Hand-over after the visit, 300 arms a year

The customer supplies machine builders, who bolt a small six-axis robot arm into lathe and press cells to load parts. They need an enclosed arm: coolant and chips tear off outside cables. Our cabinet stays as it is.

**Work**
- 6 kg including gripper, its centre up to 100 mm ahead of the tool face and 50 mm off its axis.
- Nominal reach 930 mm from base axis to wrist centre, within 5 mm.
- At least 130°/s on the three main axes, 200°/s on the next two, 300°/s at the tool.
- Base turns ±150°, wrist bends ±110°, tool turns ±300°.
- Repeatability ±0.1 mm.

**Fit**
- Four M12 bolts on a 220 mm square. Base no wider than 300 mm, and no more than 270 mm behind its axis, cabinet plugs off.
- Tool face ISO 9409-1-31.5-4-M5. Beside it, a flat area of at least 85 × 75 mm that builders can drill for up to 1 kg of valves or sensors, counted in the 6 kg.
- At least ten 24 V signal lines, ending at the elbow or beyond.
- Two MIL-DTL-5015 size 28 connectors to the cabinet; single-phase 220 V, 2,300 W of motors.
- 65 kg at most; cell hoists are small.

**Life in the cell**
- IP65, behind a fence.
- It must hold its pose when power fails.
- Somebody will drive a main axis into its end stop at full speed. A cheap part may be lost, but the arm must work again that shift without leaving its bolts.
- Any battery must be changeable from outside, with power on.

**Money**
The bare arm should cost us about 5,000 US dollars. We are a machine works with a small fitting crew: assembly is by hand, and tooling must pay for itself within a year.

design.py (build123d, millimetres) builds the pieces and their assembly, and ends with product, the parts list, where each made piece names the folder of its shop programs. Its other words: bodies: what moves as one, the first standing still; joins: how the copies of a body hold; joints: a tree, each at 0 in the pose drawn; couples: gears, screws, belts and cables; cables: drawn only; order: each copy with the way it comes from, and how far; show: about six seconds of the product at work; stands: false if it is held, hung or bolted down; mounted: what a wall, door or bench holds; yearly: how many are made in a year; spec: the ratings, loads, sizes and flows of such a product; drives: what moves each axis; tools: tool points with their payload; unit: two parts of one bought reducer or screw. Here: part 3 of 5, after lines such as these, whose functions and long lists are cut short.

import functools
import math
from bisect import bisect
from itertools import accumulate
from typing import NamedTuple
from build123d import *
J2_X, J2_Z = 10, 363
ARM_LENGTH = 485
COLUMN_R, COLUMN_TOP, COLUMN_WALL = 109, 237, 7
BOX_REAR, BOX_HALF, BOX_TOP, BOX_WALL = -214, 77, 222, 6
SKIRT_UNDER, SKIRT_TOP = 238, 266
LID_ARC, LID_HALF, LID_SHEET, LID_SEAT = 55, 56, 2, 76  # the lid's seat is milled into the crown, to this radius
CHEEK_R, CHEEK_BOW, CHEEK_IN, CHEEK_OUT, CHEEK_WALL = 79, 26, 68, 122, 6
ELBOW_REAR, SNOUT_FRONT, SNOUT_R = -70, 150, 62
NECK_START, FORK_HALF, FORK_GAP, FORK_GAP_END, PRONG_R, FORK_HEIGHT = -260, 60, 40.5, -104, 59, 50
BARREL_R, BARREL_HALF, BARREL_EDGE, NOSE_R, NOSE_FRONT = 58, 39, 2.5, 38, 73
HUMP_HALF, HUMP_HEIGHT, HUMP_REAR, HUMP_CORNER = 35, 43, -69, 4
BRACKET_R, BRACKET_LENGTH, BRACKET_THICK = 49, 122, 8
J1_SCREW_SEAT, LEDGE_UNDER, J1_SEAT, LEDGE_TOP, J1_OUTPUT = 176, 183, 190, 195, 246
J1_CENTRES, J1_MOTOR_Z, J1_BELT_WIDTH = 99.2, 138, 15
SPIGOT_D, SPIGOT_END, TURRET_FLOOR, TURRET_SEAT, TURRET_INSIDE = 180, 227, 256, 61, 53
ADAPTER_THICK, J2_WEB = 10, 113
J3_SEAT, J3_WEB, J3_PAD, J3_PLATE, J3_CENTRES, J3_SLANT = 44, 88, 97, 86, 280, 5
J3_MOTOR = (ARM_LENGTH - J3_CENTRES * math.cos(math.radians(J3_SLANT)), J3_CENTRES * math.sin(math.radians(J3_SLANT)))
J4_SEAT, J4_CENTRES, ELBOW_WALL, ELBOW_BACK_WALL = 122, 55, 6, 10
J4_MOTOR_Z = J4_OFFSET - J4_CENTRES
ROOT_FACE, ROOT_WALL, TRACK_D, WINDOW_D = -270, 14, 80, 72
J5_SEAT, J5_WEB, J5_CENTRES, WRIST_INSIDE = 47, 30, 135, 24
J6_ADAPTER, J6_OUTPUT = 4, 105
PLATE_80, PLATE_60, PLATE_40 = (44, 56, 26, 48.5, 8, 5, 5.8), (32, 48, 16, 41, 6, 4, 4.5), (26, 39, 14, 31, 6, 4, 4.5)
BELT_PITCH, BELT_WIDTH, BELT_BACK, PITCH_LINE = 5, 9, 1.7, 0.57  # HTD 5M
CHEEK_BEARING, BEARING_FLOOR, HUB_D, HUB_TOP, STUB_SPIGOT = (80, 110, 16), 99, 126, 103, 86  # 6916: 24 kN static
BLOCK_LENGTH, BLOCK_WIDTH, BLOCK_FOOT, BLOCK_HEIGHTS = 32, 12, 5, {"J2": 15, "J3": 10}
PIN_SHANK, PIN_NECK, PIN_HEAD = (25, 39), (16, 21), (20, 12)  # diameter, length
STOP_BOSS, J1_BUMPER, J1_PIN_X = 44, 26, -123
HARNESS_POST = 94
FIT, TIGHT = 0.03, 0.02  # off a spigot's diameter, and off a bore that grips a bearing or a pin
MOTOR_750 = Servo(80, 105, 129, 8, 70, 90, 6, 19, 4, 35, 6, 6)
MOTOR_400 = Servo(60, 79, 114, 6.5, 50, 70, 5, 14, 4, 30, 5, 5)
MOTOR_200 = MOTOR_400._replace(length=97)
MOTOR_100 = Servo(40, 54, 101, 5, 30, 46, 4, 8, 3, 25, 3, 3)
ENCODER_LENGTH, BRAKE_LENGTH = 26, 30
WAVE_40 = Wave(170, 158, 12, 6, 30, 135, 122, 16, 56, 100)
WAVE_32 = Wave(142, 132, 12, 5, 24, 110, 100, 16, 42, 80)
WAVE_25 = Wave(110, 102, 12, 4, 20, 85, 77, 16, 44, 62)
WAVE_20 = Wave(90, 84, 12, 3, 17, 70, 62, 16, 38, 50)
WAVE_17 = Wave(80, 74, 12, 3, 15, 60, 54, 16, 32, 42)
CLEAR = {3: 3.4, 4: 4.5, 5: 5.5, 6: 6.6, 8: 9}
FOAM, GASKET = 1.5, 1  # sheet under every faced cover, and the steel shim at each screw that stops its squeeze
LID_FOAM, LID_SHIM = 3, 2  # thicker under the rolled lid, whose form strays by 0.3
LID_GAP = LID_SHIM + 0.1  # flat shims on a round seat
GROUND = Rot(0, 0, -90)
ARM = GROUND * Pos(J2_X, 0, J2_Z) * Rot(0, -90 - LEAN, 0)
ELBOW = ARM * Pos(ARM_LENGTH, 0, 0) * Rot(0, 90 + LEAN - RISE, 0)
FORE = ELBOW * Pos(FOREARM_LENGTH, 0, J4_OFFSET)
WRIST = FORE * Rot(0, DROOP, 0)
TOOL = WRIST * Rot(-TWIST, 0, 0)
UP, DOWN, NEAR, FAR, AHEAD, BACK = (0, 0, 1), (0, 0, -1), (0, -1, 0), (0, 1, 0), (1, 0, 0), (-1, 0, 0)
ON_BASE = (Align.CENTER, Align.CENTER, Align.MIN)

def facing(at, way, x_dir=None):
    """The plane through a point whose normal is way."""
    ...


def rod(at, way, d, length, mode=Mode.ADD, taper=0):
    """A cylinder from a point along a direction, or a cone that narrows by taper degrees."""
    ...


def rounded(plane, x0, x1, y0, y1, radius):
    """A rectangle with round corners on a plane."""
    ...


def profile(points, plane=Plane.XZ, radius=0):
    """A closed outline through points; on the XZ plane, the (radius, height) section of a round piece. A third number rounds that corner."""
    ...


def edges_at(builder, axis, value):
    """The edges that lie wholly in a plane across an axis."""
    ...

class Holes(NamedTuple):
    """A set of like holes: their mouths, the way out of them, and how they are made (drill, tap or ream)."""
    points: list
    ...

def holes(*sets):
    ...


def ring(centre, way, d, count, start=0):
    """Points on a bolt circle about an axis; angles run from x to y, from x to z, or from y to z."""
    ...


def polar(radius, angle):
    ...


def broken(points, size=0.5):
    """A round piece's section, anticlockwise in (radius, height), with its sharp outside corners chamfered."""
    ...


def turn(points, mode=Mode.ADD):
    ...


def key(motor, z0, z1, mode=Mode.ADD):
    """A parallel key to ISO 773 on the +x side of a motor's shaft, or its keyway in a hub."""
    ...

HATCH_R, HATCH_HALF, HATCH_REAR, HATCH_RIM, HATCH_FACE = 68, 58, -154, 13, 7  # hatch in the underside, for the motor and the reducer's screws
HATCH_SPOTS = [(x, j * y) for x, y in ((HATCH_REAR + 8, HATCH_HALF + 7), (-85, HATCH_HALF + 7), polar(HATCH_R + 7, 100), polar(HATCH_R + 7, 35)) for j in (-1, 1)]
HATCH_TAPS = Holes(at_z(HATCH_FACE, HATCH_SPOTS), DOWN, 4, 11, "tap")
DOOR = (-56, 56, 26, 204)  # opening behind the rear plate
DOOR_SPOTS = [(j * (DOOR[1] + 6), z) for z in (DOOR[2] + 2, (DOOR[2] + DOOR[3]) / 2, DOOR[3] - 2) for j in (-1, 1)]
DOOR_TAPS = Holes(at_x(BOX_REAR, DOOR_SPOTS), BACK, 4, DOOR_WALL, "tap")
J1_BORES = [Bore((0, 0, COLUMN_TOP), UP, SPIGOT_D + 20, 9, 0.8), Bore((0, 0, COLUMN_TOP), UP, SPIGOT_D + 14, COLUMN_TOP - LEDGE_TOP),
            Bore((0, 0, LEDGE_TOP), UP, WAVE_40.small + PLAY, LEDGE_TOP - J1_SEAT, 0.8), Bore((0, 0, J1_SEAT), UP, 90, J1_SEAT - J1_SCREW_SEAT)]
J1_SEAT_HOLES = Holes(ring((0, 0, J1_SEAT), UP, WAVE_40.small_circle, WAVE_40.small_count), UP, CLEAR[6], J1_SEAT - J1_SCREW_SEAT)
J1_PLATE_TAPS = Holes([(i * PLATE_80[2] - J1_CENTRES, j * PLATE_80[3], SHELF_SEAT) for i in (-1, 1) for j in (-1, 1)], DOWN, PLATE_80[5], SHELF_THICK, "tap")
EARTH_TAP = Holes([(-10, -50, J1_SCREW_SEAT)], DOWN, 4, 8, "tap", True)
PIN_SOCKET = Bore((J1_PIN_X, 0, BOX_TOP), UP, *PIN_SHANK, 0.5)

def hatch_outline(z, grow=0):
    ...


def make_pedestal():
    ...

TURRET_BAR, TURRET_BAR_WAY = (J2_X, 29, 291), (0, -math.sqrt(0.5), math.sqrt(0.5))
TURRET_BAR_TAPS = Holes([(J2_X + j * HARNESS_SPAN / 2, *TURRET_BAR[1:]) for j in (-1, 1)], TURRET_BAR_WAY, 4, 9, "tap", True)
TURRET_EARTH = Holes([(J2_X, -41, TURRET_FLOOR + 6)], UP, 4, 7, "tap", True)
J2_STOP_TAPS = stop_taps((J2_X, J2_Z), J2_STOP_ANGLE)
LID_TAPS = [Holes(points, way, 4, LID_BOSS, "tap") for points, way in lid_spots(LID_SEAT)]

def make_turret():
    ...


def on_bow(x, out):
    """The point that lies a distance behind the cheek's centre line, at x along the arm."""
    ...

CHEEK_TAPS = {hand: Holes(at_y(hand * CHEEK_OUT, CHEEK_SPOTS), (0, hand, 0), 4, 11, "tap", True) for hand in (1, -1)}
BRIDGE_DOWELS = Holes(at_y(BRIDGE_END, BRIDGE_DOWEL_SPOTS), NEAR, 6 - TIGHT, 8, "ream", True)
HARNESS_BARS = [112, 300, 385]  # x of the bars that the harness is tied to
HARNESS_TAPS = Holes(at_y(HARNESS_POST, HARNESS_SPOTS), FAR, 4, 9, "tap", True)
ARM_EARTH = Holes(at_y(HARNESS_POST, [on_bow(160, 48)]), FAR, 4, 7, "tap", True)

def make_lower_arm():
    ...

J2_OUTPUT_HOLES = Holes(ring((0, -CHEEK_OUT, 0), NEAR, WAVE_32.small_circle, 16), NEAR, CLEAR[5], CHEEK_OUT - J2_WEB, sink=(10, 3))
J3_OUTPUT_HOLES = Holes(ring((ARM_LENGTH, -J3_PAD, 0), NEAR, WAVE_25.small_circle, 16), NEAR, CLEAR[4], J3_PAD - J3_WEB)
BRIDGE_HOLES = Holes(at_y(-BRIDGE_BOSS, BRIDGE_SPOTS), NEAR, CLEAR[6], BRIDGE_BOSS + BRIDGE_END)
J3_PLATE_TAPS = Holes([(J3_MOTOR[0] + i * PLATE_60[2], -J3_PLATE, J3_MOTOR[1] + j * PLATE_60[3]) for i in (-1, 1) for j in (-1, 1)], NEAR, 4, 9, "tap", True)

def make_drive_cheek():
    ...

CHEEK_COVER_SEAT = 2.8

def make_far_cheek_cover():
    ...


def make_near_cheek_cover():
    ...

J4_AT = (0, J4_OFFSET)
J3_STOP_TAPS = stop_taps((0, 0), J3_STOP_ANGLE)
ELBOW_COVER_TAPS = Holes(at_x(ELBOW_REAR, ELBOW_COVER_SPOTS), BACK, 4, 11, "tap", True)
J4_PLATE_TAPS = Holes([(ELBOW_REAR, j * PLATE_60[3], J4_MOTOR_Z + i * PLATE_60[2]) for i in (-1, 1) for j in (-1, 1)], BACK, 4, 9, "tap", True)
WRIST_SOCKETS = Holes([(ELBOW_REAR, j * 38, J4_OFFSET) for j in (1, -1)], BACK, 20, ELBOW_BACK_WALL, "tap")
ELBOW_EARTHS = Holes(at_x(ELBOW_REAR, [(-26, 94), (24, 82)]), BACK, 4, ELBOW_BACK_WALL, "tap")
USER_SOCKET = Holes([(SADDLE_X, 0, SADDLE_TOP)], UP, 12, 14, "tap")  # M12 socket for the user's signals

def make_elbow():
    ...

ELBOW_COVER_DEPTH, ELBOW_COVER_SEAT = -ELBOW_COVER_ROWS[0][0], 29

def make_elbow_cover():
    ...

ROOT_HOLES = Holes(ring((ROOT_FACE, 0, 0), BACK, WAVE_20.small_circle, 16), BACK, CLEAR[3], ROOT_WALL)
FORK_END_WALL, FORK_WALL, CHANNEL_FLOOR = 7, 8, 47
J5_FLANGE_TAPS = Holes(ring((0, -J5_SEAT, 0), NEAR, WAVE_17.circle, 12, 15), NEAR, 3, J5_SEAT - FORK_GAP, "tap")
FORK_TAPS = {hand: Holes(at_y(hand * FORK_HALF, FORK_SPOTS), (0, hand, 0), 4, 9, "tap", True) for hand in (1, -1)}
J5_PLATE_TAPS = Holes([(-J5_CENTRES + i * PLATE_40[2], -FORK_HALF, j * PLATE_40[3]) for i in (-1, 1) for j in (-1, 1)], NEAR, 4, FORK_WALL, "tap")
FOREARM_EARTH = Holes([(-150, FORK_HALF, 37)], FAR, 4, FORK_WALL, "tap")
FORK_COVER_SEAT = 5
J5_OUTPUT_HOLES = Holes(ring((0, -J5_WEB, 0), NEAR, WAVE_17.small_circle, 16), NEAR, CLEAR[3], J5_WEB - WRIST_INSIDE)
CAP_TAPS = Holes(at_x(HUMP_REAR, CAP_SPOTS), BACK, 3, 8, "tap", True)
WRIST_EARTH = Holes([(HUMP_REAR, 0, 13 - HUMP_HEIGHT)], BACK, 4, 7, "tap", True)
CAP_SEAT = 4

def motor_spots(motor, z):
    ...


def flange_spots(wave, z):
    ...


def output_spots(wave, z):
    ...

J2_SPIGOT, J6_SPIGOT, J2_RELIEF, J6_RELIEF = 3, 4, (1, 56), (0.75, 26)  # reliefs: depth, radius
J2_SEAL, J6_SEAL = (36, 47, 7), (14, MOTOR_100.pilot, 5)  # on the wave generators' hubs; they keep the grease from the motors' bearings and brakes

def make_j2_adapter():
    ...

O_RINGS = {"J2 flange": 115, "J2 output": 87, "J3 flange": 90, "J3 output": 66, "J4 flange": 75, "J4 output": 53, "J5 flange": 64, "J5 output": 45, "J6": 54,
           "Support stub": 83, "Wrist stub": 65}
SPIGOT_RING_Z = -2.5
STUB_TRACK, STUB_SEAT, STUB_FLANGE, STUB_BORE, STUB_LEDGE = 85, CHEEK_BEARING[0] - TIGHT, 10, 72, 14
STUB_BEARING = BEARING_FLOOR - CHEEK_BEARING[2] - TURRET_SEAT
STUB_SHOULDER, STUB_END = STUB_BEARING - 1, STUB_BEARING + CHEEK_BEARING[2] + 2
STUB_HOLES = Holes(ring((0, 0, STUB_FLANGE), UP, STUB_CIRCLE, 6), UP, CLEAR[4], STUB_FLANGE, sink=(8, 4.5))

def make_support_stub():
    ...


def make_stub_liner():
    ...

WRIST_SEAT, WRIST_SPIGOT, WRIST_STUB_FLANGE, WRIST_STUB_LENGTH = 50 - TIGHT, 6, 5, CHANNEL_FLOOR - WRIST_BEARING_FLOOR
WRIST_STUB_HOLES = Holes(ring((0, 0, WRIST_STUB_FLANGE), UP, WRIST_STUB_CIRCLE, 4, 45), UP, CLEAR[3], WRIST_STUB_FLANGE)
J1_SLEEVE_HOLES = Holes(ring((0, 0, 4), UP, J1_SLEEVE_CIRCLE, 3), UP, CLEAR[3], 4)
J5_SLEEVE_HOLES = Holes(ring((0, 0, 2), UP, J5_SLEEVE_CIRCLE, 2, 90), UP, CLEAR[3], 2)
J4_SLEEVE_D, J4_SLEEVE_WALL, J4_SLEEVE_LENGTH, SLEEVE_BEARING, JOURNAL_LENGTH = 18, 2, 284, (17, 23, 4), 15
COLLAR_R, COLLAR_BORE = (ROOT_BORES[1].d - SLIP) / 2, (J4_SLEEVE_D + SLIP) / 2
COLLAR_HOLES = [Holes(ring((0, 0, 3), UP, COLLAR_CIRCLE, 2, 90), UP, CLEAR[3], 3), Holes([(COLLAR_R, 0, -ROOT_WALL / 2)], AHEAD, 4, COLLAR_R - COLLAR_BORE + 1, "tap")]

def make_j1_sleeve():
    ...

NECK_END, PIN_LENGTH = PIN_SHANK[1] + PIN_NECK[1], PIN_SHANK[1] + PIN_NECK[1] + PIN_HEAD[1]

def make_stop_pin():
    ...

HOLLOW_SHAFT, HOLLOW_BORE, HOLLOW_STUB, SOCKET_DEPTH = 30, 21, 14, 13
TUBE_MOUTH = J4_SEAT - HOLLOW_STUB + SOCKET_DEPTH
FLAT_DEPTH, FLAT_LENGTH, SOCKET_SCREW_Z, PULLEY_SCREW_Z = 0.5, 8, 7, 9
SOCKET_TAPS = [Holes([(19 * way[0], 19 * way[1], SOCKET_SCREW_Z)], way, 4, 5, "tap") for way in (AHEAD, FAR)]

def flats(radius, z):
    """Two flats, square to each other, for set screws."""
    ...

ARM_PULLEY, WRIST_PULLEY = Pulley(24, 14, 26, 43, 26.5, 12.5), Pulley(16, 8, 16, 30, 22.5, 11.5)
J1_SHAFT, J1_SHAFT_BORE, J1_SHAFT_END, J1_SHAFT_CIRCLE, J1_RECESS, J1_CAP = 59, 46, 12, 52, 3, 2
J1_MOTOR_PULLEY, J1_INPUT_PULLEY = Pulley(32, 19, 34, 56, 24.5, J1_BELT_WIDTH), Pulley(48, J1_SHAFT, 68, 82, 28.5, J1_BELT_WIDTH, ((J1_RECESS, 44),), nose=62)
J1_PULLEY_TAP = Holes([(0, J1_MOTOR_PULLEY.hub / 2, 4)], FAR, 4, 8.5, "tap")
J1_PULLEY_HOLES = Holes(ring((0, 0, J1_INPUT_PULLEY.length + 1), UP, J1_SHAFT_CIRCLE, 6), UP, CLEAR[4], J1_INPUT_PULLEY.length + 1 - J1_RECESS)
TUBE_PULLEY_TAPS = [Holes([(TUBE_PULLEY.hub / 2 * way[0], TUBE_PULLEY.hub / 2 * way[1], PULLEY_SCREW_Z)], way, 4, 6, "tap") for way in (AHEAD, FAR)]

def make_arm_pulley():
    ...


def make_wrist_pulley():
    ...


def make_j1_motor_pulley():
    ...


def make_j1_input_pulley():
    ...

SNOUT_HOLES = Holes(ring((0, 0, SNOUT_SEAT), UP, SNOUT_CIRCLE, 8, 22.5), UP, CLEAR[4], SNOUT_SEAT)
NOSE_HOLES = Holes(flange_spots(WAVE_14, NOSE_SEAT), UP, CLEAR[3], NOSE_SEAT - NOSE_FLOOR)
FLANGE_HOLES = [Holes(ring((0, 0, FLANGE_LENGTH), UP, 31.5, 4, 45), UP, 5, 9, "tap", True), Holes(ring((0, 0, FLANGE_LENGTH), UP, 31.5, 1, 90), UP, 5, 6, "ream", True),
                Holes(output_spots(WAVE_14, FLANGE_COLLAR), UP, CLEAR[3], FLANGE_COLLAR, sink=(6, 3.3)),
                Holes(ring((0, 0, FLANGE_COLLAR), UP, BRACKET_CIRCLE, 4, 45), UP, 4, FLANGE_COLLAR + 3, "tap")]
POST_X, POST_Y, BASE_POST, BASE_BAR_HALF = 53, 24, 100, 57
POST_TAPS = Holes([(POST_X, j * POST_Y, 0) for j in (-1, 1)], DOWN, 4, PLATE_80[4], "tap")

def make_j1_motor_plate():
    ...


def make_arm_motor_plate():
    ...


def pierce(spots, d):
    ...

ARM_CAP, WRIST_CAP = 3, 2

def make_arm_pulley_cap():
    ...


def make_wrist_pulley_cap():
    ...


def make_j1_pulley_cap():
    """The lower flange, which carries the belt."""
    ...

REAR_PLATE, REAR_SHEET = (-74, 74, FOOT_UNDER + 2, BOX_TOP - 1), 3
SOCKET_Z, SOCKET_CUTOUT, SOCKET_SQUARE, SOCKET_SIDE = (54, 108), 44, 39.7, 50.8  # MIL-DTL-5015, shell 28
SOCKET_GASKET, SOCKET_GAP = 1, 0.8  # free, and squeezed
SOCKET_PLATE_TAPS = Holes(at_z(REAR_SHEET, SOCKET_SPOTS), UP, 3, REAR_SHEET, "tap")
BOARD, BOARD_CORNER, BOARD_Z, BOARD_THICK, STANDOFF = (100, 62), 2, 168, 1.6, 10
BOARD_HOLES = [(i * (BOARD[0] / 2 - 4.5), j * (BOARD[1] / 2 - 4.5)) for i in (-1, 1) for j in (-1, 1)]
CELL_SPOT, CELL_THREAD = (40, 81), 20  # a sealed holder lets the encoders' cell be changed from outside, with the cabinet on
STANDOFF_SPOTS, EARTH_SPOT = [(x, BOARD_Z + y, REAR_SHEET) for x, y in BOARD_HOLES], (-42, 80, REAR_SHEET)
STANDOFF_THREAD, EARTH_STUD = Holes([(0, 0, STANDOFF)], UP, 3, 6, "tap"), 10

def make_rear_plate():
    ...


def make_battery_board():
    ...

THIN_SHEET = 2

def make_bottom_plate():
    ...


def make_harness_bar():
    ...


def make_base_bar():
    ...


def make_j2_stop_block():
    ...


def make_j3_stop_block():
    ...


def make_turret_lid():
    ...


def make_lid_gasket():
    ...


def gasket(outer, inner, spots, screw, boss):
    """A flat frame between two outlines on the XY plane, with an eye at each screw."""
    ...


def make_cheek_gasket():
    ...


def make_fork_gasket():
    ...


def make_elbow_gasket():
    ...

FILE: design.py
def make_rear_gasket():
    return gasket(rounded(Plane.XY, *REAR_PLATE, 11), rounded(Plane.XY, *DOOR, 10), DOOR_SPOTS, 4, 9)


def make_bottom_gasket():
    return gasket(hatch_outline(0, HATCH_RIM - 1), hatch_outline(0), HATCH_SPOTS, 4, 9)


# ================================================================ bought parts: catalogue flanges, pilots and shafts; the motors are of a short series, with brake

RUN = 0.05  # between the parts of one unit
POWER_PLUG, SMALL_PLUG, ENCODER_PLUG, PLUG_DEPTH = (10, 14, 20), (8, 10, 14), (7, 9, 14), 8  # thickness, width, length; six contacts at 4.2, 3 and 2 pitch


def plug_outline(plane, plug, grow=0):
    """One corner is cut off, so that the plug enters one way only."""
    x, y = plug[0] / 2 + grow, plug[1] / 2 + grow
    return profile([(-x, -y), (x, -y), (x, y - 1.5), (x - 1.5, y), (-x, y)], plane)


def power_plug(motor):
    return POWER_PLUG if motor.frame == 80 else SMALL_PLUG


def power_port(motor):
    """The floor of the socket for phases, earth and brake, facing out: on the brake's side, or behind it on the smallest motor."""
    rear, beside = ENCODER_LENGTH - motor.length, (motor.frame + power_plug(motor)[0] + 1) / 2
    if motor.frame == 40:
        return facing((-19.5, 0, rear), DOWN)
    return facing((-beside, 0, rear + BRAKE_LENGTH - PLUG_DEPTH), UP if motor.frame == 80 else DOWN)


def encoder_port(motor):
    if motor.frame == 80:
        return facing((PLUG_DEPTH - 0.35 * motor.frame, 0, ENCODER_LENGTH - motor.length - 4.5), BACK, UP)
    return facing((0, 0, PLUG_DEPTH - motor.length), DOWN)


def motor_outline(motor, z, relieved=True):
    relief = motor.circle / 2 * math.sqrt(0.5) - 0.9 * motor.screw - 0.6
    with BuildSketch(Plane.XY.offset(z)) as sketch:
        Rectangle(motor.frame, motor.frame)
        Circle(motor.corner / 2, mode=Mode.INTERSECT)
        if relieved:
            with GridLocations(2 * relief + 20, 2 * relief + 20, 2, 2):
                RectangleRounded(20, 20, 3, mode=Mode.SUBTRACT)
    return sketch.sketch


def rotor_section(motor, gap=0):
    """Shaft collar, magnet drum and the tail that carries the brake disc, inside the case."""
    journal, drum, rear = motor.shaft / 2 + 1.5 + gap, 0.23 * motor.frame + gap, ENCODER_LENGTH + BRAKE_LENGTH - motor.length
    return [(0, rear - BRAKE_LENGTH - 6 - gap), (journal - 2, rear - BRAKE_LENGTH - 6 - gap), (journal - 2, rear - 20 - gap), (drum, rear - 20 - gap), (drum, rear - 16 + gap),
            (journal, rear - 16 + gap), (journal, rear + 8 - gap), (drum, rear + 8 - gap), (drum, -12 + gap), (journal, -12 + gap), (journal, motor.shoulder), (0, motor.shoulder)]


def keyed_shaft(motor):
    rod((0, 0, motor.shoulder), UP, motor.shaft, motor.tip - motor.shoulder)
    key(motor, motor.shoulder + 3, motor.tip - 2)
    rod((0, 0, motor.tip), DOWN, motor.end_screw, 2.6 * motor.end_screw, Mode.SUBTRACT)


def make_stator(motor):
    with BuildPart() as part:
        extrude(motor_outline(motor, 0, False), -motor.flange)
        extrude(motor_outline(motor, 0), ENCODER_LENGTH + BRAKE_LENGTH - motor.length)
        rod((0, 0, 0), UP, motor.pilot, motor.shoulder * 0.75)
        turn(rotor_section(motor, RUN), Mode.SUBTRACT)
        holes(Holes(motor_spots(motor, 0), UP, CLEAR[motor.screw], motor.flange))
    return part.part


def make_rotor(motor):
    with BuildPart() as part:
        turn(rotor_section(motor))
        keyed_shaft(motor)
    return part.part


def make_brake(motor):
    front, port, plug = ENCODER_LENGTH + BRAKE_LENGTH - motor.length, power_port(motor), power_plug(motor)
    with BuildPart() as part:
        extrude(motor_outline(motor, front), -BRAKE_LENGTH)
        with Locations(port.offset(-6)):
            Box(plug[0] + 2, plug[1] + 2, PLUG_DEPTH + 6, align=ON_BASE)
        extrude(plug_outline(port, plug), PLUG_DEPTH, dir=port.z_dir, mode=Mode.SUBTRACT)
        turn(rotor_section(motor, RUN), Mode.SUBTRACT)
    return part.part


def make_encoder(motor):
    port = encoder_port(motor)
    with BuildPart() as part:
        rod((0, 0, -motor.length), UP, 0.7 * motor.frame, ENCODER_LENGTH)
        chamfer(edges_at(part, Axis.Z, -motor.length), 3)
        extrude(plug_outline(port, ENCODER_PLUG), PLUG_DEPTH, dir=port.z_dir, mode=Mode.SUBTRACT)
        turn(rotor_section(motor, RUN), Mode.SUBTRACT)
    return part.part


def make_plug(plug):
    with BuildPart() as part:
        extrude(plug_outline(Plane.XY, plug, TIGHT), plug[2], dir=UP)
    return part.part


def race(radius, z, size):
    """The vee in which the rollers or balls of a bearing run."""
    return [(radius, z - size), (radius + size, z), (radius, z + size)]


def seal_groove(d, z, way):
    """For an O-ring of bore d and cord 1.5, squeezed by a fifth."""
    return [(d / 2 - 0.3, z), (d / 2 + 1.8, z), (d / 2 + 1.8, z + 1.2 * way), (d / 2 - 0.3, z + 1.2 * way)]


def make_flexspline(wave, shaft=0, o_ring=0, inset=False):
    """Hat, and the outer ring of the crossed-roller bearing. With shaft: closed by an end cover that bears that shaft. inset: it seats on the output's side."""
    cup, small = wave.cup / 2, wave.small / 2 + RUN
    inner = [(cup, 2.5), (shaft / 2 + RUN, 2.5), (shaft / 2 + RUN, 0)] if shaft else [(cup, 0)]
    with BuildPart() as part:
        turn([(wave.outside / 2, 0), (wave.outside / 2, wave.flange), (small, wave.flange), *race(small, wave.flange * 0.6, 1.2)[::-1], (small, 2.5), (cup + 0.8, 2.5),
              (cup + 0.8, wave.length - 2.5), (cup, wave.length - 2.5), *inner])
        if o_ring:
            turn(seal_groove(o_ring, wave.flange, -1) if inset else seal_groove(o_ring, 0, 1), Mode.SUBTRACT)
        holes(Holes(flange_spots(wave, 0), DOWN, CLEAR[wave.screw], wave.flange))
    return part.part


def output_taps(wave):
    return Holes(output_spots(wave, wave.length), UP, wave.screw, 2 * wave.screw + 2, "tap")


def make_circular_spline(wave, shaft=0, o_ring=0):
    """Toothed ring, and the inner ring of the crossed-roller bearing."""
    teeth, small, face = wave.cup / 2 + 0.8 + RUN, wave.small / 2, wave.length
    inner = [(shaft / 2 + RUN, face), (shaft / 2 + RUN, face - 2), (teeth, face - 2)] if shaft else [(teeth, face)]
    with BuildPart() as part:
        turn([(teeth + 1, 3), (small, 3), *race(small, wave.flange * 0.6, 1.2), (small, face - 0.5), (small - 0.5, face), *inner, (teeth, face * 0.6), (teeth + 1, face * 0.6)])
        if o_ring:
            turn(seal_groove(o_ring, face, -1), Mode.SUBTRACT)
        holes(output_taps(wave))
    return part.part


def cam(wave, hub):
    """The elliptical cam with its thin ball bearing, drawn round."""
    turn([(hub / 2, wave.length * 0.62), (wave.cup / 2 - RUN, wave.length * 0.62), (wave.cup / 2 - RUN, wave.length - 2 - RUN), (hub / 2, wave.length - 2 - RUN)])


HUB_WALL = 3


def make_bored_generator(wave, motor, flange_z):
    """On a motor's keyed shaft, held by an end screw. flange_z: where the motor's flange lies."""
    start, tip = flange_z + motor.shoulder + 0.5, flange_z + motor.tip
    with BuildPart() as part:
        rod((0, 0, start), UP, 2 * motor.shaft - 2, tip + HUB_WALL - start)
        turn([(0, tip), (wave.cup / 2 - 3, tip), (wave.cup / 2 - 3, wave.length * 0.7), (motor.shaft - 1, wave.length * 0.7), (motor.shaft - 1, tip + HUB_WALL), (0, tip + HUB_WALL)]
             if tip + HUB_WALL < wave.length * 0.7 else [(0, tip), (motor.shaft + 2, tip), (motor.shaft + 2, tip + HUB_WALL), (0, tip + HUB_WALL)])
        cam(wave, 2 * motor.shaft - 2)
        rod((0, 0, start), UP, motor.shaft, tip - start, Mode.SUBTRACT)
        key(motor, start, tip, Mode.SUBTRACT)
        rod((0, 0, tip), UP, CLEAR[motor.end_screw], HUB_WALL, Mode.SUBTRACT)
    return part.part


def make_shaft_generator(wave, motor, end):
    """With an input shaft like that motor's, whose flange would lie on the plane end."""
    collar = motor.shaft + 3
    shoulder = end.from_local_coords((0, 0, motor.shoulder)).Z
    low, high = min(0, shoulder), max(wave.length, shoulder)
    with BuildPart() as stub:
        keyed_shaft(motor)
    with BuildPart() as part:
        rod((0, 0, low), UP, collar, high - low)
        rod((0, 0, 2.5 + RUN), UP, collar + 6, wave.length * 0.7)
        cam(wave, collar)
        with Locations(end):
            add(stub.part)
    return part.part


def hollow_shaft(wave, shaft, bore, start, end):
    rod((0, 0, start), UP, shaft, end - start)
    rod((0, 0, 2.5 + RUN), UP, shaft + 6, wave.length * 0.7)
    cam(wave, shaft)
    rod((0, 0, start), UP, bore, end - start, Mode.SUBTRACT)

def make_hollow_generator(wave):
    with BuildPart() as part:
        hollow_shaft(wave, HOLLOW_SHAFT, HOLLOW_BORE, -HOLLOW_STUB, wave.length - 0.5)
        flats(HOLLOW_SHAFT / 2, SOCKET_DEPTH - HOLLOW_STUB - SOCKET_SCREW_Z)
    return part.part


J1_SHAFT_TAPS = Holes(ring((0, 0, WAVE_40.length + J1_SHAFT_END), UP, J1_SHAFT_CIRCLE, 6), UP, 4, 9, "tap")


def make_j1_generator():
    with BuildPart() as part:
        hollow_shaft(WAVE_40, J1_SHAFT, J1_SHAFT_BORE, 0, WAVE_40.length + J1_SHAFT_END)
        holes(J1_SHAFT_TAPS)
    return part.part


def make_inner_ring(bore, outside, width):
    middle = bore / 2 + 0.16 * (outside - bore)
    with BuildPart() as part:
        turn([(bore / 2 + 0.5, 0), (middle, 0), (middle, width), (bore / 2 + 0.5, width), (bore / 2, width - 0.5), (bore / 2, 0.5)])
        turn([(middle + 1, width / 2 - 2), *[(2 * middle - r, z) for r, z in race(middle, width / 2, 0.8)], (middle + 1, width / 2 + 2)], Mode.SUBTRACT)
    return part.part


def make_outer_ring(bore, outside, width):
    """With the balls and both seals."""
    middle, rim = bore / 2 + 0.16 * (outside - bore) + RUN, outside / 2 - 0.14 * (outside - bore)
    with BuildPart() as part:
        turn([(rim, 0), (outside / 2 - 0.5, 0), (outside / 2, 0.5), (outside / 2, width - 0.5), (outside / 2 - 0.5, width), (rim, width), (rim, width - 0.3), (middle, width - 0.3),
              *[(2 * middle - r, z) for r, z in race(middle, width / 2, 0.8)[::-1]], (middle, 0.3), (rim, 0.3)])
    return part.part


def make_lip_seal(shaft, outside, width):
    """A radial shaft seal to DIN 3760; its lip is drawn 0.1 into the shaft."""
    r, rim = shaft / 2, outside / 2
    with BuildPart() as part:
        turn([(rim, 0), (rim, width), (r + 0.8, width), (r - 0.1, 1.6), (r + 0.8, 0.6), (r + 2, 0.6), (r + 2.2, width - 1.5), (rim - 1.5, width - 1.5), (rim - 1.5, 0)])
    return part.part


def make_ring(bore, outside, width):
    with BuildPart() as part:
        turn([(bore / 2, 0), (outside / 2, 0), (outside / 2, width), (bore / 2, width)])
    return part.part


def make_o_ring(bore, stretch=0):
    with BuildPart() as part:
        Torus((bore + stretch) / 2 + 0.75, 0.75)
    return part.part


def belt_outline(first, second, centres):
    """Round two circles, one at the origin and one on +x."""
    square = 90 + math.degrees(math.asin((second - first) / centres))
    (ax, ay), (bx, by) = polar(first, square), polar(second, square)
    with BuildSketch() as sketch:
        with BuildLine():
            near = ThreePointArc((ax, ay), (-first, 0), (ax, -ay))
            far = ThreePointArc((centres + bx, -by), (centres + second, 0), (centres + bx, by))
            Line(near @ 1, far @ 0)
            Line(far @ 1, near @ 0)
        make_face()
    return sketch.sketch


def make_belt(first, second, centres, width=BELT_WIDTH):
    """The belt's back, from the pulley at the origin to the one on +x; its teeth aren't drawn."""
    with BuildPart() as part:
        extrude(belt_outline(first.tip + BELT_BACK, second.tip + BELT_BACK, centres), width)
        extrude(belt_outline(first.tip, second.tip, centres), width, mode=Mode.SUBTRACT)
    return part.part


def make_pin(d, length):
    with BuildPart() as part:
        Cylinder(d / 2, length, align=ON_BASE)
        chamfer(part.edges().filter_by(GeomType.CIRCLE), d / 10)
    return part.part


SOCKET_FLANGE, SOCKET_BACK = 3, 18
POST_THREAD = Holes([(0, 0, BASE_POST)], UP, 4, 11, "tap")


def make_receptacle():
    with BuildPart() as part:
        with BuildSketch():
            RectangleRounded(SOCKET_SIDE, SOCKET_SIDE, 5)
        extrude(amount=SOCKET_FLANGE)
        rod((0, 0, -SOCKET_BACK), UP, 43, SOCKET_BACK + 20)
        rod((0, 0, 20), DOWN, 38, 13, Mode.SUBTRACT)
        with Locations((0, 18.5, 13)):
            Box(3, 3, 12)
        with PolarLocations(12, 12):
            Cylinder(0.8, 15, align=ON_BASE)
        holes(Holes(ring((0, 0, 0), UP, SOCKET_SQUARE * math.sqrt(2), 4, 45), DOWN, 3.7, SOCKET_FLANGE))
    return part.part


def make_socket_gasket():
    """Its eyes grip the screws."""
    with BuildPart() as part:
        with BuildSketch():
            RectangleRounded(SOCKET_SIDE, SOCKET_SIDE, 5)
            pierce([(0, 0)], SOCKET_CUTOUT)
            with GridLocations(SOCKET_SQUARE, SOCKET_SQUARE, 2, 2):
                Circle(1.4, mode=Mode.SUBTRACT)
        extrude(amount=SOCKET_GASKET)
    return part.part


def make_user_socket():
    with BuildPart() as part:
        turn([(0, -16), (4.5, -16), (4.5, -9), (6, -9), (6, 0), (8, 0), (8, 2.5), (6, 2.5), (6, 5), (4, 5), (4, -3), (0, -3)])
    return part.part


WRIST_SOCKET_FLANGE, WRIST_SOCKET_BACK, WRIST_PLUG_LENGTH = 3, 14, 24


def make_wrist_socket():
    with BuildPart() as part:
        with BuildSketch():
            RegularPolygon(11, 6, major_radius=False)
        extrude(amount=WRIST_SOCKET_FLANGE)
        turn([(0, -WRIST_SOCKET_BACK), (8.5, -WRIST_SOCKET_BACK), (8.5, -9), (10, -9), (10, 0), (0, 0)])
        rod((0, 0, WRIST_SOCKET_FLANGE), DOWN, 15, 8, Mode.SUBTRACT)
    return part.part


def make_wrist_plug():
    with BuildPart() as part:
        turn(broken([(0, -7), (7.5 + TIGHT / 2, -7), (7.5 + TIGHT / 2, 0), (10, 0), (10, WRIST_PLUG_LENGTH), (0, WRIST_PLUG_LENGTH)], 1))
    return part.part


CELL, CELL_FLANGE, CELL_CAP = (14.5, 50.5), 3, 16  # size AA
CELL_FLOOR, CELL_CAP_SEAT = -CELL_FLANGE - CELL[1] - 0.5, CELL_FLANGE + SOCKET_GAP  # the holder's sprung contacts aren't drawn
HOLDER_END = CELL_FLOOR - 2.5


def make_cell_holder():
    neck, bore = CELL_THREAD / 2, CELL[0] / 2 + 0.25
    with BuildPart() as part:
        turn([(0, HOLDER_END), (9, HOLDER_END), (9, -12), (neck, -12), (neck, 0), (13, 0), (13, CELL_FLANGE), (CELL_CAP / 2, CELL_FLANGE), (CELL_CAP / 2, -CELL_FLANGE - 1.5),
              (bore, -CELL_FLANGE - 1.5), (bore, CELL_FLOOR), (0, CELL_FLOOR)])
    return part.part


def make_cell_cap():
    with BuildPart() as part:
        turn(broken([(0, -CELL_FLANGE), (CELL_CAP / 2, -CELL_FLANGE), (CELL_CAP / 2, CELL_CAP_SEAT), (11, CELL_CAP_SEAT), (11, CELL_CAP_SEAT + 7), (0, CELL_CAP_SEAT + 7)]))
        with Locations((0, 0, CELL_CAP_SEAT + 7)):
            Box(16, 2, 5, mode=Mode.SUBTRACT)
    return part.part


def make_post():
    """A hexagon spacer with an M4 stud, and an M4 thread in its other end."""
    with BuildPart() as part:
        with BuildSketch():
            RegularPolygon(3.5, 6, major_radius=False)
        extrude(amount=BASE_POST)
        rod((0, 0, 0), DOWN, 4, 6)
        holes(POST_THREAD)
    return part.part


def make_screw(kind, d, length):
    """ISO 4762 cap, ISO 7380 button, ISO 10642 countersunk or ISO 4026 set screw, with its hexagon socket."""
    r, lead = d / 2, min(0.12 * d, 0.6)
    wide = {3: 5.5, 4: 7, 5: 8.5, 6: 10, 8: 13}[d] / 2
    head = {"ISO4762": [(r, 0), (wide, 0), (wide, 0.9 * d), (wide - 0.1 * d, d), (0, d)],
            "ISO7380": [(r, 0), (0.95 * d, 0), (0.95 * d, 0.08 * d), (0.8 * d, 0.3 * d), (0.4 * d, 0.55 * d), (0, 0.55 * d)],
            "ISO10642": [(r, -0.62 * d), (1.12 * d, 0), (0, 0)], "ISO4026": [(r, 0), (0, 0)]}[kind]
    flats_across = {3: 2.5, 4: 3, 5: 4, 6: 5, 8: 6}[d] if kind == "ISO4762" else d * (0.5 if kind == "ISO4026" else 0.63)
    with BuildPart() as part:
        turn([(0, -length), (r - lead, -length), (r, lead - length), *head])
        with BuildSketch(Plane.XY.offset(head[-1][1])):
            RegularPolygon(flats_across / 2, 6, major_radius=False)
        extrude(amount=-0.45 * d, mode=Mode.SUBTRACT)
    return part.part


def make_nut(d, across, height):
    with BuildPart() as part:
        with BuildSketch():
            RegularPolygon(across / 2, 6, major_radius=False)
            Circle(d / 2, mode=Mode.SUBTRACT)
        extrude(amount=height)
    return part.part


def make_earth_lug():
    with BuildPart() as part:
        with BuildSketch():
            with Locations((0, -5)):
                SlotOverall(18, 8, rotation=90)
            Circle(2.15, mode=Mode.SUBTRACT)
        extrude(amount=0.8)
        rod((0, -8, 2.3), NEAR, 4, 7)
    return part.part


def make_stud():
    with BuildPart() as part:
        turn([(0, 0), (2, 0), (2, EARTH_STUD - 0.5), (1.55, EARTH_STUD), (0, EARTH_STUD)])
    return part.part


def make_standoff():
    with BuildPart() as part:
        turn([(0, 0), (3.25, 0), (3.25, 0.8), (2.5, 0.8), (2.5, STANDOFF), (0, STANDOFF)])
        holes(STANDOFF_THREAD)
    return part.part


def make_window_cap():
    """A rubber-clad sealing cap, as for gearbox bores."""
    r = WINDOW_D / 2
    with BuildPart() as part:
        turn([(r - 2, 0), (r - 0.5, 0), (r + 0.45, 1.5), (r + 0.45, FORK_END_WALL), (0, FORK_END_WALL), (0, FORK_END_WALL - 2), (r - 2, FORK_END_WALL - 2)])
    return part.part


# ================================================================ where things stand

def on(frame, at, way, x_dir=None):
    """The place of a piece whose z axis points along way, at a point of a link."""
    return frame * facing(at, way, x_dir).location


def over(frame, sets, lift=0):
    """The places of the screws or pins for sets of holes, lift above their mouths."""
    return [on(frame, p, h.way) * Pos(0, 0, lift) for h in (sets if isinstance(sets, list) else [sets]) for p in h.points]


def world(frame, way):
    return [round(v, 6) for v in (frame * Pos(way)).position - frame.position]


def point(frame, at=(0, 0, 0)):
    return [round(v, 4) for v in (frame * Pos(at)).position]


J2_FLANGE, J5_FLANGE, J6_FLANGE = TURRET_SEAT + ADAPTER_THICK, J5_SEAT + WAVE_17.flange, NOSE_FRONT + J6_ADAPTER
ADAPTER_2, ADAPTER_6 = on(GROUND, (J2_X, -TURRET_SEAT, J2_Z), NEAR), on(WRIST, (NOSE_FRONT, 0, 0), AHEAD, DOWN)
M1 = GROUND * Pos(-J1_CENTRES, 0, J1_MOTOR_Z)
M2 = ADAPTER_2 * Pos(0, 0, -J2_SPIGOT)
M3 = on(ARM, (J3_MOTOR[0], -J3_PLATE, J3_MOTOR[1]), NEAR)
M4 = on(ELBOW, (ELBOW_REAR, 0, J4_MOTOR_Z), BACK, UP)
M5 = on(FORE, (-J5_CENTRES, -FORK_HALF, 0), NEAR)
M6 = ADAPTER_6 * Pos(0, 0, -J6_SPIGOT)
MOTORS = [(M1, MOTOR_750), (M2, MOTOR_750), (M3, MOTOR_400), (M4, MOTOR_200), (M5, MOTOR_100), (M6, MOTOR_100)]
# Reducers: the flexspline's place, and the circular spline's where that is turned against it.
R1 = on(GROUND, (0, 0, J1_OUTPUT), DOWN)
J1_WHEEL = R1 * Pos(0, 0, WAVE_40.length + J1_SHAFT_END - J1_RECESS)
R2, R2_OUT = ADAPTER_2 * Pos(0, 0, ADAPTER_THICK), on(ARM, (0, -J2_FLANGE, 0), NEAR)
R3, R3_OUT = on(ELBOW, (0, -J3_SEAT, 0), NEAR), on(ARM, (ARM_LENGTH, -J3_SEAT, 0), NEAR)
R4 = on(ELBOW, (J4_SEAT, *J4_AT), AHEAD)
R5, R5_OUT = on(FORE, (0, -J5_FLANGE, 0), FAR), on(WRIST, (0, -J5_FLANGE, 0), FAR)
R6, R6_OUT = ADAPTER_6 * Pos(0, 0, J6_ADAPTER), on(TOOL, (J6_FLANGE, 0, 0), AHEAD)
J3_SHAFT, J5_SHAFT = facing((0, 0, J3_PLATE - J3_SEAT), UP), facing((0, 0, J5_FLANGE - FORK_HALF), DOWN)
IN3, IN5 = R3_OUT * J3_SHAFT.location, R5 * J5_SHAFT.location
TUBE, TUBE_WHEEL = on(ELBOW, (TUBE_MOUTH, *J4_AT), BACK, UP), on(ELBOW, (ELBOW_REAR, *J4_AT), BACK, UP)
STUBS = [on(GROUND, (J2_X, TURRET_SEAT, J2_Z), FAR), on(ELBOW, (0, TURRET_SEAT, 0), FAR)]
STUB_5 = on(FORE, (0, CHANNEL_FLOOR, 0), FAR)
SNOUT = on(ELBOW, (SNOUT_FRONT, *J4_AT), AHEAD)
NOSE = on(WRIST, (NOSE_FRONT, 0, 0), AHEAD)
FLANGE = on(TOOL, (J6_OUTPUT, 0, 0), AHEAD)
REAR = on(GROUND, (BOX_REAR - GASKET - REAR_SHEET, 0, 0), AHEAD)
PCB = REAR * Pos(0, BOARD_Z, REAR_SHEET + STANDOFF)
EARTH = REAR * Pos(EARTH_SPOT)
CELL_HOLDER = on(REAR, (*CELL_SPOT, -SOCKET_GAP), DOWN)
# The earth lug of each link, and the elbow's second; a barrel points along its place's -y.
LUGS = {link: on(frame, tap.points[0], tap.way, x_dir) for link, frame, tap, x_dir in (
    ("base", GROUND, EARTH_TAP, BACK), ("turret", GROUND, TURRET_EARTH, FAR), ("lower arm", ARM, ARM_EARTH, UP), ("elbow", ELBOW, ELBOW_EARTHS, DOWN),
    ("forearm", FORE, FOREARM_EARTH, UP), ("wrist", WRIST, WRIST_EARTH, (0, 0.8, -0.6)))}
ONWARD_LUG = on(ELBOW, ELBOW_EARTHS.points[1], BACK, UP)
POSTS, BASE_BAR = over(M1, POST_TAPS), on(M1, (POST_X, 0, -BASE_POST), DOWN, FAR)
STOP_PIN_AT = GROUND * Pos(J1_PIN_X, 0, BOX_TOP - PIN_SOCKET.depth)
STOPS = {"J2": (GROUND, J2_STOP_TAPS), "J3": (ELBOW, J3_STOP_TAPS)}
BLOCKS = {joint: [on(frame, tap.points[0], FAR, tap.way) * Pos(0, 0, -BLOCK_HEIGHTS[joint] / 2) for tap in taps] for joint, (frame, taps) in STOPS.items()}
SLEEVE_1, SLEEVE_5 = GROUND * Pos(0, 0, TURRET_FLOOR), STUB_5 * Pos(0, 0, WRIST_STUB_FLANGE)
J1_MOTOR_WHEEL = M1 * Pos(0, 0, MOTOR_750.shoulder)
CHEEK_COVERS = {hand: ARM * Pos(0, hand * (CHEEK_OUT + GASKET), 0) for hand in (1, -1)}
BELT_COVER, CABLE_COVER = FORE * Pos(0, -FORK_HALF - GASKET, 0), FORE * Rot(180, 0, 0) * Pos(0, -FORK_HALF - GASKET, 0)
BACK_COVER, MOTOR_CAP = ELBOW * Pos(ELBOW_REAR - GASKET, 0, 0), WRIST * Pos(HUMP_REAR - GASKET, 0, 0)
ROOT = on(FORE, (ROOT_FACE + ROOT_WALL, 0, 0), AHEAD)
SLEEVE_4 = ROOT * Pos(0, 0, 3 - J4_SLEEVE_LENGTH)
# The taps of each cover's screws; a shim lies on each.
COVER_TAPS = {"Bottom plate": (GROUND, HATCH_TAPS), "Rear plate": (GROUND, DOOR_TAPS), "Lid": (GROUND, LID_TAPS), "Near cheek": (ARM, CHEEK_TAPS[-1]), "Far cheek": (ARM, CHEEK_TAPS[1]),
              "Elbow cover": (ELBOW, ELBOW_COVER_TAPS), "Belt cover": (FORE, FORK_TAPS[-1]), "Cable cover": (FORE, FORK_TAPS[1]), "Motor cap": (WRIST, CAP_TAPS)}


def motor_screws(place, motor):
    return over(place, Holes(motor_spots(motor, -motor.flange), DOWN, 0, 0))


def flange_screws(place, wave):
    return over(place, Holes(flange_spots(wave, wave.flange), UP, 0, 0))


def belt_place(place, motor, pulley):
    return place * Pos(0, 0, motor.shoulder + pulley.start + (pulley.width - BELT_WIDTH) / 2)


def cap_place(place, motor, pulley, lift=0):
    return place * Pos(0, 0, motor.shoulder + pulley.length + lift)


CAP, BUTTON, SUNK, GRUB = "ISO4762", "ISO7380", "ISO10642", "ISO4026"
EARTH_SCREWS = {link: "Earth screw" if link == "base" else f"{link.capitalize()} earth screw" for link in LUGS}
# Name: standard, thread, length, the body that it belongs to, places.
SCREWS = {
    "J1 seat screw": (CAP, 6, 25, "base", over(GROUND, J1_SEAT_HOLES._replace(way=DOWN), J1_SEAT_HOLES.depth)),
    "J1 motor screw": (CAP, 6, 16, "base", motor_screws(M1, MOTOR_750)),
    "J1 plate screw": (CAP, 5, 20, "base", over(GROUND, J1_PLATE_TAPS, PLATE_80[4])),
    "J1 pulley set screw": (GRUB, 4, 6, "J1 rotor", over(J1_MOTOR_WHEEL, J1_PULLEY_TAP, -1.5)),
    "J1 input pulley screw": (CAP, 4, 35, "J1 input", over(J1_WHEEL, J1_PULLEY_HOLES, J1_CAP)),
    "J1 sleeve screw": (CAP, 3, 10, "turret", over(SLEEVE_1, J1_SLEEVE_HOLES)),
    "Turret screw": (CAP, 6, 40, "turret", flange_screws(R1, WAVE_40)),
    "Turret bar screw": (BUTTON, 4, 10, "turret", over(GROUND, TURRET_BAR_TAPS, THIN_SHEET)),
    **{name: (BUTTON, 4, 6, link, [LUGS[link] * Pos(0, 0, 0.8)]) for link, name in EARTH_SCREWS.items()},
    "Onward earth screw": (BUTTON, 4, 6, "elbow", [ONWARD_LUG * Pos(0, 0, 0.8)]),
    "Base bar screw": (BUTTON, 4, 10, "base", over(M1, POST_TAPS, BASE_POST + THIN_SHEET)),
    "Bottom plate screw": (BUTTON, 4, 12, "base", over(GROUND, HATCH_TAPS, GASKET + THIN_SHEET)),
    "Rear plate screw": (BUTTON, 4, 12, "base", over(GROUND, DOOR_TAPS, GASKET + REAR_SHEET)),
    "Socket screw": (BUTTON, 3, 8, "base", over(REAR, SOCKET_PLATE_TAPS._replace(way=DOWN), REAR_SHEET + SOCKET_GAP + SOCKET_FLANGE)),
    "Board screw": (CAP, 3, 6, "base", [PCB * Pos(x, y, BOARD_THICK) for x, y in BOARD_HOLES]),
    "J2 motor screw": (CAP, 6, 20, "turret", motor_screws(M2, MOTOR_750)),
    "J2 shaft screw": (CAP, 6, 16, "J2 rotor", [M2 * Pos(0, 0, MOTOR_750.tip + HUB_WALL)]),
    "J2 flange screw": (CAP, 5, 45, "turret", flange_screws(R2, WAVE_32)),
    "J2 output screw": (CAP, 5, 16, "lower arm", over(ARM, J2_OUTPUT_HOLES, -J2_OUTPUT_HOLES.sink[1])),
    "J2 stub screw": (CAP, 4, 12, "turret", over(STUBS[0], STUB_HOLES, -STUB_HOLES.sink[1])),
    "J2 stop screw": (CAP, 3, 12, "turret", over(*STOPS["J2"], BLOCK_FOOT)),
    "Lid screw": (BUTTON, 4, 12, "turret", over(GROUND, LID_TAPS, LID_GAP + LID_SHEET)),
    "Bridge screw": (CAP, 6, 22, "lower arm", over(ARM, BRIDGE_HOLES)),
    "J3 motor screw": (CAP, 5, 12, "lower arm", motor_screws(M3, MOTOR_400)),
    "J3 plate screw": (CAP, 4, 14, "lower arm", over(ARM, J3_PLATE_TAPS, PLATE_60[4])),
    "J3 motor pulley screw": (CAP, 5, 14, "J3 rotor", [cap_place(M3, MOTOR_400, ARM_PULLEY, ARM_CAP)]),
    "J3 input pulley screw": (CAP, 5, 14, "J3 input", [cap_place(IN3, MOTOR_400, ARM_PULLEY, ARM_CAP)]),
    "J3 flange screw": (CAP, 4, 30, "elbow", flange_screws(R3, WAVE_25)),
    "J3 output screw": (CAP, 4, 16, "lower arm", over(ARM, J3_OUTPUT_HOLES)),
    "J3 stub screw": (CAP, 4, 12, "elbow", over(STUBS[1], STUB_HOLES, -STUB_HOLES.sink[1])),
    "J3 stop screw": (CAP, 3, 12, "elbow", over(*STOPS["J3"], BLOCK_FOOT)),
    "Harness bar screw": (BUTTON, 4, 10, "lower arm", over(ARM, HARNESS_TAPS, THIN_SHEET)),
    "Near cheek screw": (CAP, 4, 12, "lower arm", over(ARM, CHEEK_TAPS[-1], GASKET + CHEEK_COVER_SEAT)),
    "Far cheek screw": (CAP, 4, 12, "lower arm", over(ARM, CHEEK_TAPS[1], GASKET + CHEEK_COVER_SEAT)),
    "J4 motor screw": (CAP, 5, 12, "elbow", motor_screws(M4, MOTOR_200)),
    "J4 plate screw": (CAP, 4, 14, "elbow", over(ELBOW, J4_PLATE_TAPS, PLATE_60[4])),
    "J4 motor pulley screw": (CAP, 5, 14, "J4 rotor", [cap_place(M4, MOTOR_200, ARM_PULLEY, ARM_CAP)]),
    "Tube set screw": (GRUB, 4, 4, "J4 input", over(TUBE, SOCKET_TAPS, -0.5)),
    "Pulley set screw": (GRUB, 4, 5, "J4 input", over(TUBE_WHEEL, TUBE_PULLEY_TAPS, -0.5)),
    "J4 flange screw": (CAP, 3, 25, "elbow", flange_screws(R4, WAVE_20)),
    "J4 output screw": (CAP, 3, 20, "forearm", over(FORE, ROOT_HOLES._replace(way=AHEAD), ROOT_WALL)),
    "Collar screw": (CAP, 3, 10, "forearm", over(ROOT, COLLAR_HOLES[0])),
    "Collar set screw": (GRUB, 4, 10, "forearm", over(ROOT, COLLAR_HOLES[1], J4_SLEEVE_D / 2 + 10 - COLLAR_R)),
    "Snout screw": (CAP, 4, 20, "elbow", over(SNOUT, SNOUT_HOLES)),
    "Elbow cover screw": (CAP, 4, 40, "elbow", over(ELBOW, ELBOW_COVER_TAPS, GASKET + ELBOW_COVER_SEAT)),
    "J5 motor screw": (CAP, 4, 10, "forearm", motor_screws(M5, MOTOR_100)),
    "J5 plate screw": (CAP, 4, 14, "forearm", over(FORE, J5_PLATE_TAPS, PLATE_40[4])),
    "J5 motor pulley screw": (CAP, 3, 8, "J5 rotor", [cap_place(M5, MOTOR_100, WRIST_PULLEY, WRIST_CAP)]),
    "J5 input pulley screw": (CAP, 3, 8, "J5 input", [cap_place(IN5, MOTOR_100, WRIST_PULLEY, WRIST_CAP)]),
    "J5 flange screw": (CAP, 3, 20, "forearm", over(FORE, J5_FLANGE_TAPS, WAVE_17.flange)),
    "J5 output screw": (CAP, 3, 12, "wrist", over(WRIST, J5_OUTPUT_HOLES._replace(way=FAR), J5_OUTPUT_HOLES.depth)),
    "J5 stub screw": (CAP, 3, 10, "forearm", over(STUB_5, WRIST_STUB_HOLES)),
    "J5 sleeve screw": (BUTTON, 3, 8, "forearm", over(SLEEVE_5, J5_SLEEVE_HOLES)),
    "Belt cover screw": (BUTTON, 4, 14, "forearm", over(FORE, FORK_TAPS[-1], GASKET + FORK_COVER_SEAT)),
    "Cable cover screw": (BUTTON, 4, 14, "forearm", over(FORE, FORK_TAPS[1], GASKET + FORK_COVER_SEAT)),
    "J6 motor screw": (CAP, 4, 12, "wrist", motor_screws(M6, MOTOR_100)),
    "J6 shaft screw": (CAP, 3, 10, "J6 rotor", [M6 * Pos(0, 0, MOTOR_100.tip + HUB_WALL)]),
    "Nose screw": (CAP, 3, 30, "wrist", over(NOSE, NOSE_HOLES)),
    "Motor cap screw": (CAP, 3, 12, "wrist", over(WRIST, CAP_TAPS, GASKET + CAP_SEAT)),
    "J6 output screw": (CAP, 3, 12, "flange", over(FLANGE, FLANGE_HOLES[2], -FLANGE_HOLES[2].sink[1])),
    "Bracket screw": (SUNK, 4, 16, "flange", over(FLANGE, FLANGE_HOLES[3], BRACKET_THICK - 0.12)),
}


def screws(name):
    kind, d, length, _, places = SCREWS[name]
    screw = make_screw(kind, d, length)
    return [place * screw for place in places]


def shims(cover):
    d = SCREWS[f"{cover} screw"][1]
    shim = make_ring(d + 0.1, 2 * d, LID_SHIM if cover == "Lid" else GASKET)
    return [place * shim for place in over(*COVER_TAPS[cover])]


def each(name, count=None):
    return [f"{name}-{k + 1}" for k in range(count or len(SCREWS[name.replace("shim", "screw")][4]))]


if __name__ == "__main__":
    stub, liner, cheek_seal = make_support_stub(), make_stub_liner(), make_lip_seal(STUB_TRACK, CHEEK_BEARING[1], 8)
    inner_6916, outer_6916 = make_inner_ring(*CHEEK_BEARING), make_outer_ring(*CHEEK_BEARING)
    j2_block, j3_block, dowel = make_j2_stop_block(), make_j3_stop_block(), make_pin(6, 16)
    standoff, harness_bar = make_standoff(), make_harness_bar()
    post, earth_lug = make_post(), make_earth_lug()
    cheek_gasket, fork_gasket = make_cheek_gasket(), make_fork_gasket()
    arm_plate, arm_pulley, arm_cap = make_arm_motor_plate(), make_arm_pulley(), make_arm_pulley_cap()
    wrist_pulley, wrist_cap = make_wrist_pulley(), make_wrist_pulley_cap()
    assembly = Compound(children=[
        GROUND * make_pedestal(),  # Pedestal-1
        REAR * make_rear_plate(),  # Rear plate-1
        REAR * Pos(0, 0, REAR_SHEET) * make_rear_gasket(),  # Rear gasket-1
        GROUND * Pos(0, 0, HATCH_FACE - GASKET - THIN_SHEET) * make_bottom_plate(),  # Bottom plate-1
        GROUND * Pos(0, 0, HATCH_FACE - GASKET) * make_bottom_gasket(),  # Bottom gasket-1
        on(REAR, (0, SOCKET_Z[0], -SOCKET_GAP), DOWN) * make_receptacle(),  # Power socket-1
        on(REAR, (0, SOCKET_Z[1], -SOCKET_GAP), DOWN) * make_receptacle(),  # Signal socket-1
        *[REAR * Pos(0, z, -SOCKET_GAP) * make_socket_gasket() for z in SOCKET_Z],  # Socket gasket
        *[REAR * Pos(spot) * standoff for spot in STANDOFF_SPOTS],  # Standoff
        PCB * make_battery_board(),  # Battery board-1
        EARTH * make_stud(),  # Earth stud-1
        *[place * earth_lug for place in (EARTH, *LUGS.values(), ONWARD_LUG)],  # Earth lug
        EARTH * Pos(0, 0, 0.8) * make_nut(4, 7, 3.2),  # Earth nut-1
        CELL_HOLDER * make_cell_holder(),  # Cell holder-1
        REAR * Pos(*CELL_SPOT, -SOCKET_GAP) * make_ring(CELL_THREAD - 0.2, 26, SOCKET_GASKET),  # Cell holder gasket-1
        REAR * Pos(*CELL_SPOT, REAR_SHEET) * make_nut(CELL_THREAD, 24, 4),  # Cell holder nut-1
        CELL_HOLDER * Pos(0, 0, CELL_FLOOR) * make_pin(*CELL),  # Encoder cell-1
        CELL_HOLDER * make_cell_cap(),  # Cell cap-1
        CELL_HOLDER * Pos(0, 0, CELL_FLANGE) * make_ring(CELL_CAP - 0.2, 22, SOCKET_GASKET),  # Cell cap gasket-1
        *[place * post for place in POSTS],  # Harness post
        BASE_BAR * make_base_bar(),  # Base bar-1
        STOP_PIN_AT * make_stop_pin(),  # Stop pin-1
        STOP_PIN_AT * Pos(0, 0, NECK_END) * make_ring(PIN_HEAD[0] + 0.05, J1_BUMPER, PIN_HEAD[1]),  # J1 bumper-1

        R1 * make_flexspline(WAVE_40, J1_SHAFT),  # J1 flexspline-1
        R1 * make_circular_spline(WAVE_40, J1_SHAFT),  # J1 circular spline-1
        R1 * make_j1_generator(),  # J1 wave generator-1
        J1_WHEEL * make_j1_input_pulley(),  # J1 input pulley-1
        J1_WHEEL * Pos(0, 0, J1_INPUT_PULLEY.length + 1) * make_j1_pulley_cap(),  # J1 pulley cap-1
        M1 * make_j1_motor_plate(),  # J1 motor plate-1
        J1_MOTOR_WHEEL * make_j1_motor_pulley(),  # J1 motor pulley-1
        J1_MOTOR_WHEEL * Pos(0, 0, J1_MOTOR_PULLEY.start + 0.5) * make_belt(J1_MOTOR_PULLEY, J1_INPUT_PULLEY, J1_CENTRES, J1_BELT_WIDTH),  # J1 belt-1
        GROUND * Pos(0, 0, COLUMN_TOP - J1_BORES[0].depth) * make_lip_seal(SPIGOT_D, J1_BORES[0].d, 8),  # J1 seal-1
        SLEEVE_1 * make_j1_sleeve(),  # J1 sleeve-1
        GROUND * make_turret(),  # Turret-1
        GROUND * Pos(0, 0, SPIGOT_END + 1) * make_ring(SPIGOT_D - 0.04, SPIGOT_D + 0.5, SKIRT_UNDER - SPIGOT_END - 1),  # J1 wear sleeve-1
        GROUND * Pos(J2_X, 0, J2_Z) * make_turret_lid(),  # Turret lid-1
        GROUND * Pos(J2_X, 0, J2_Z) * make_lid_gasket(),  # Lid gasket-1
        ADAPTER_2 * make_j2_adapter(),  # J2 adapter-1
        on(R2, (0, 0, -J2_RELIEF[0]), DOWN) * make_lip_seal(*J2_SEAL),  # J2 motor seal-1
        R2 * make_flexspline(WAVE_32, o_ring=O_RINGS["J2 flange"]),  # J2 flexspline-1
        R2_OUT * make_circular_spline(WAVE_32, o_ring=O_RINGS["J2 output"]),  # J2 circular spline-1
        R2 * make_bored_generator(WAVE_32, MOTOR_750, -ADAPTER_THICK - J2_SPIGOT),  # J2 wave generator-1
        R2 * Pos(0, 0, 0.6) * make_o_ring(O_RINGS["J2 flange"]),  # J2 flange O-ring-1
        R2 * Pos(0, 0, WAVE_32.length - 0.6) * make_o_ring(O_RINGS["J2 output"]),  # J2 output O-ring-1
        *[place * stub for place in STUBS],  # Support stub
        *[place * Pos(0, 0, SPIGOT_RING_Z) * make_o_ring(O_RINGS["Support stub"], 0.3) for place in STUBS],  # Support stub O-ring
        *[place * Pos(0, 0, STUB_BEARING) * inner_6916 for place in STUBS],  # Cheek bearing inner ring
        *[place * Pos(0, 0, STUB_BEARING) * outer_6916 for place in STUBS],  # Cheek bearing outer ring
        *[on(place, (0, 0, STUB_SHOULDER), DOWN) * cheek_seal for place in STUBS],  # Cheek seal
        *[place * liner for place in STUBS],  # Stub liner
        *[place * j2_block for place in BLOCKS["J2"]],  # J2 stop block
        *[place * j3_block for place in BLOCKS["J3"]],  # J3 stop block
        ARM * make_lower_arm(),  # Lower arm-1
        ARM * make_drive_cheek(),  # Drive cheek-1
        *[place * dowel for place in over(ARM, BRIDGE_DOWELS, -BRIDGE_DOWELS.depth)],  # Bridge dowel
        CHEEK_COVERS[-1] * make_near_cheek_cover(),  # Near cheek cover-1
        CHEEK_COVERS[1] * make_far_cheek_cover(),  # Far cheek cover-1
        *[on(ARM, (0, y, 0), NEAR) * cheek_gasket for y in (-CHEEK_OUT, CHEEK_OUT + GASKET)],  # Cheek gasket
        *[on(ARM, (x, HARNESS_POST, on_bow(x, 0)[1]), FAR, UP) * harness_bar for x in HARNESS_BARS],  # Harness bar
        on(GROUND, TURRET_BAR, TURRET_BAR_WAY) * harness_bar,  # Harness bar-4
        R3 * make_flexspline(WAVE_25, MOTOR_400.shaft + 3, O_RINGS["J3 flange"]),  # J3 flexspline-1
        R3_OUT * make_circular_spline(WAVE_25, MOTOR_400.shaft + 3, O_RINGS["J3 output"]),  # J3 circular spline-1
        R3_OUT * make_shaft_generator(WAVE_25, MOTOR_400, J3_SHAFT),  # J3 wave generator-1
        R3 * Pos(0, 0, 0.6) * make_o_ring(O_RINGS["J3 flange"]),  # J3 flange O-ring-1
        R3 * Pos(0, 0, WAVE_25.length - 0.6) * make_o_ring(O_RINGS["J3 output"]),  # J3 output O-ring-1
        *[place * arm_plate for place in (M3, M4)],  # Arm motor plate
        *[place * Pos(0, 0, MOTOR_400.shoulder) * arm_pulley for place in (M3, IN3, M4)],  # Arm pulley
        *[cap_place(place, MOTOR_400, ARM_PULLEY) * arm_cap for place in (M3, IN3, M4)],  # Arm pulley cap
        belt_place(M3, MOTOR_400, ARM_PULLEY) * Rot(0, 0, -J3_SLANT) * make_belt(ARM_PULLEY, ARM_PULLEY, J3_CENTRES),  # J3 belt-1
        ELBOW * make_elbow(),  # Elbow-1
        BACK_COVER * make_elbow_cover(),  # Elbow cover-1
        on(BACK_COVER, (0, 0, 0), AHEAD) * make_elbow_gasket(),  # Elbow gasket-1
        over(ELBOW, USER_SOCKET)[0] * make_user_socket(),  # User socket-1
        over(ELBOW, WRIST_SOCKETS)[0] * make_wrist_socket(),  # Wrist socket-1
        over(ELBOW, WRIST_SOCKETS)[1] * make_wrist_socket(),  # Wrist signal socket-1
        over(ELBOW, WRIST_SOCKETS, WRIST_SOCKET_FLANGE)[0] * make_wrist_plug(),  # Wrist plug-1
        over(ELBOW, WRIST_SOCKETS, WRIST_SOCKET_FLANGE)[1] * make_wrist_plug(),  # Wrist signal plug-1
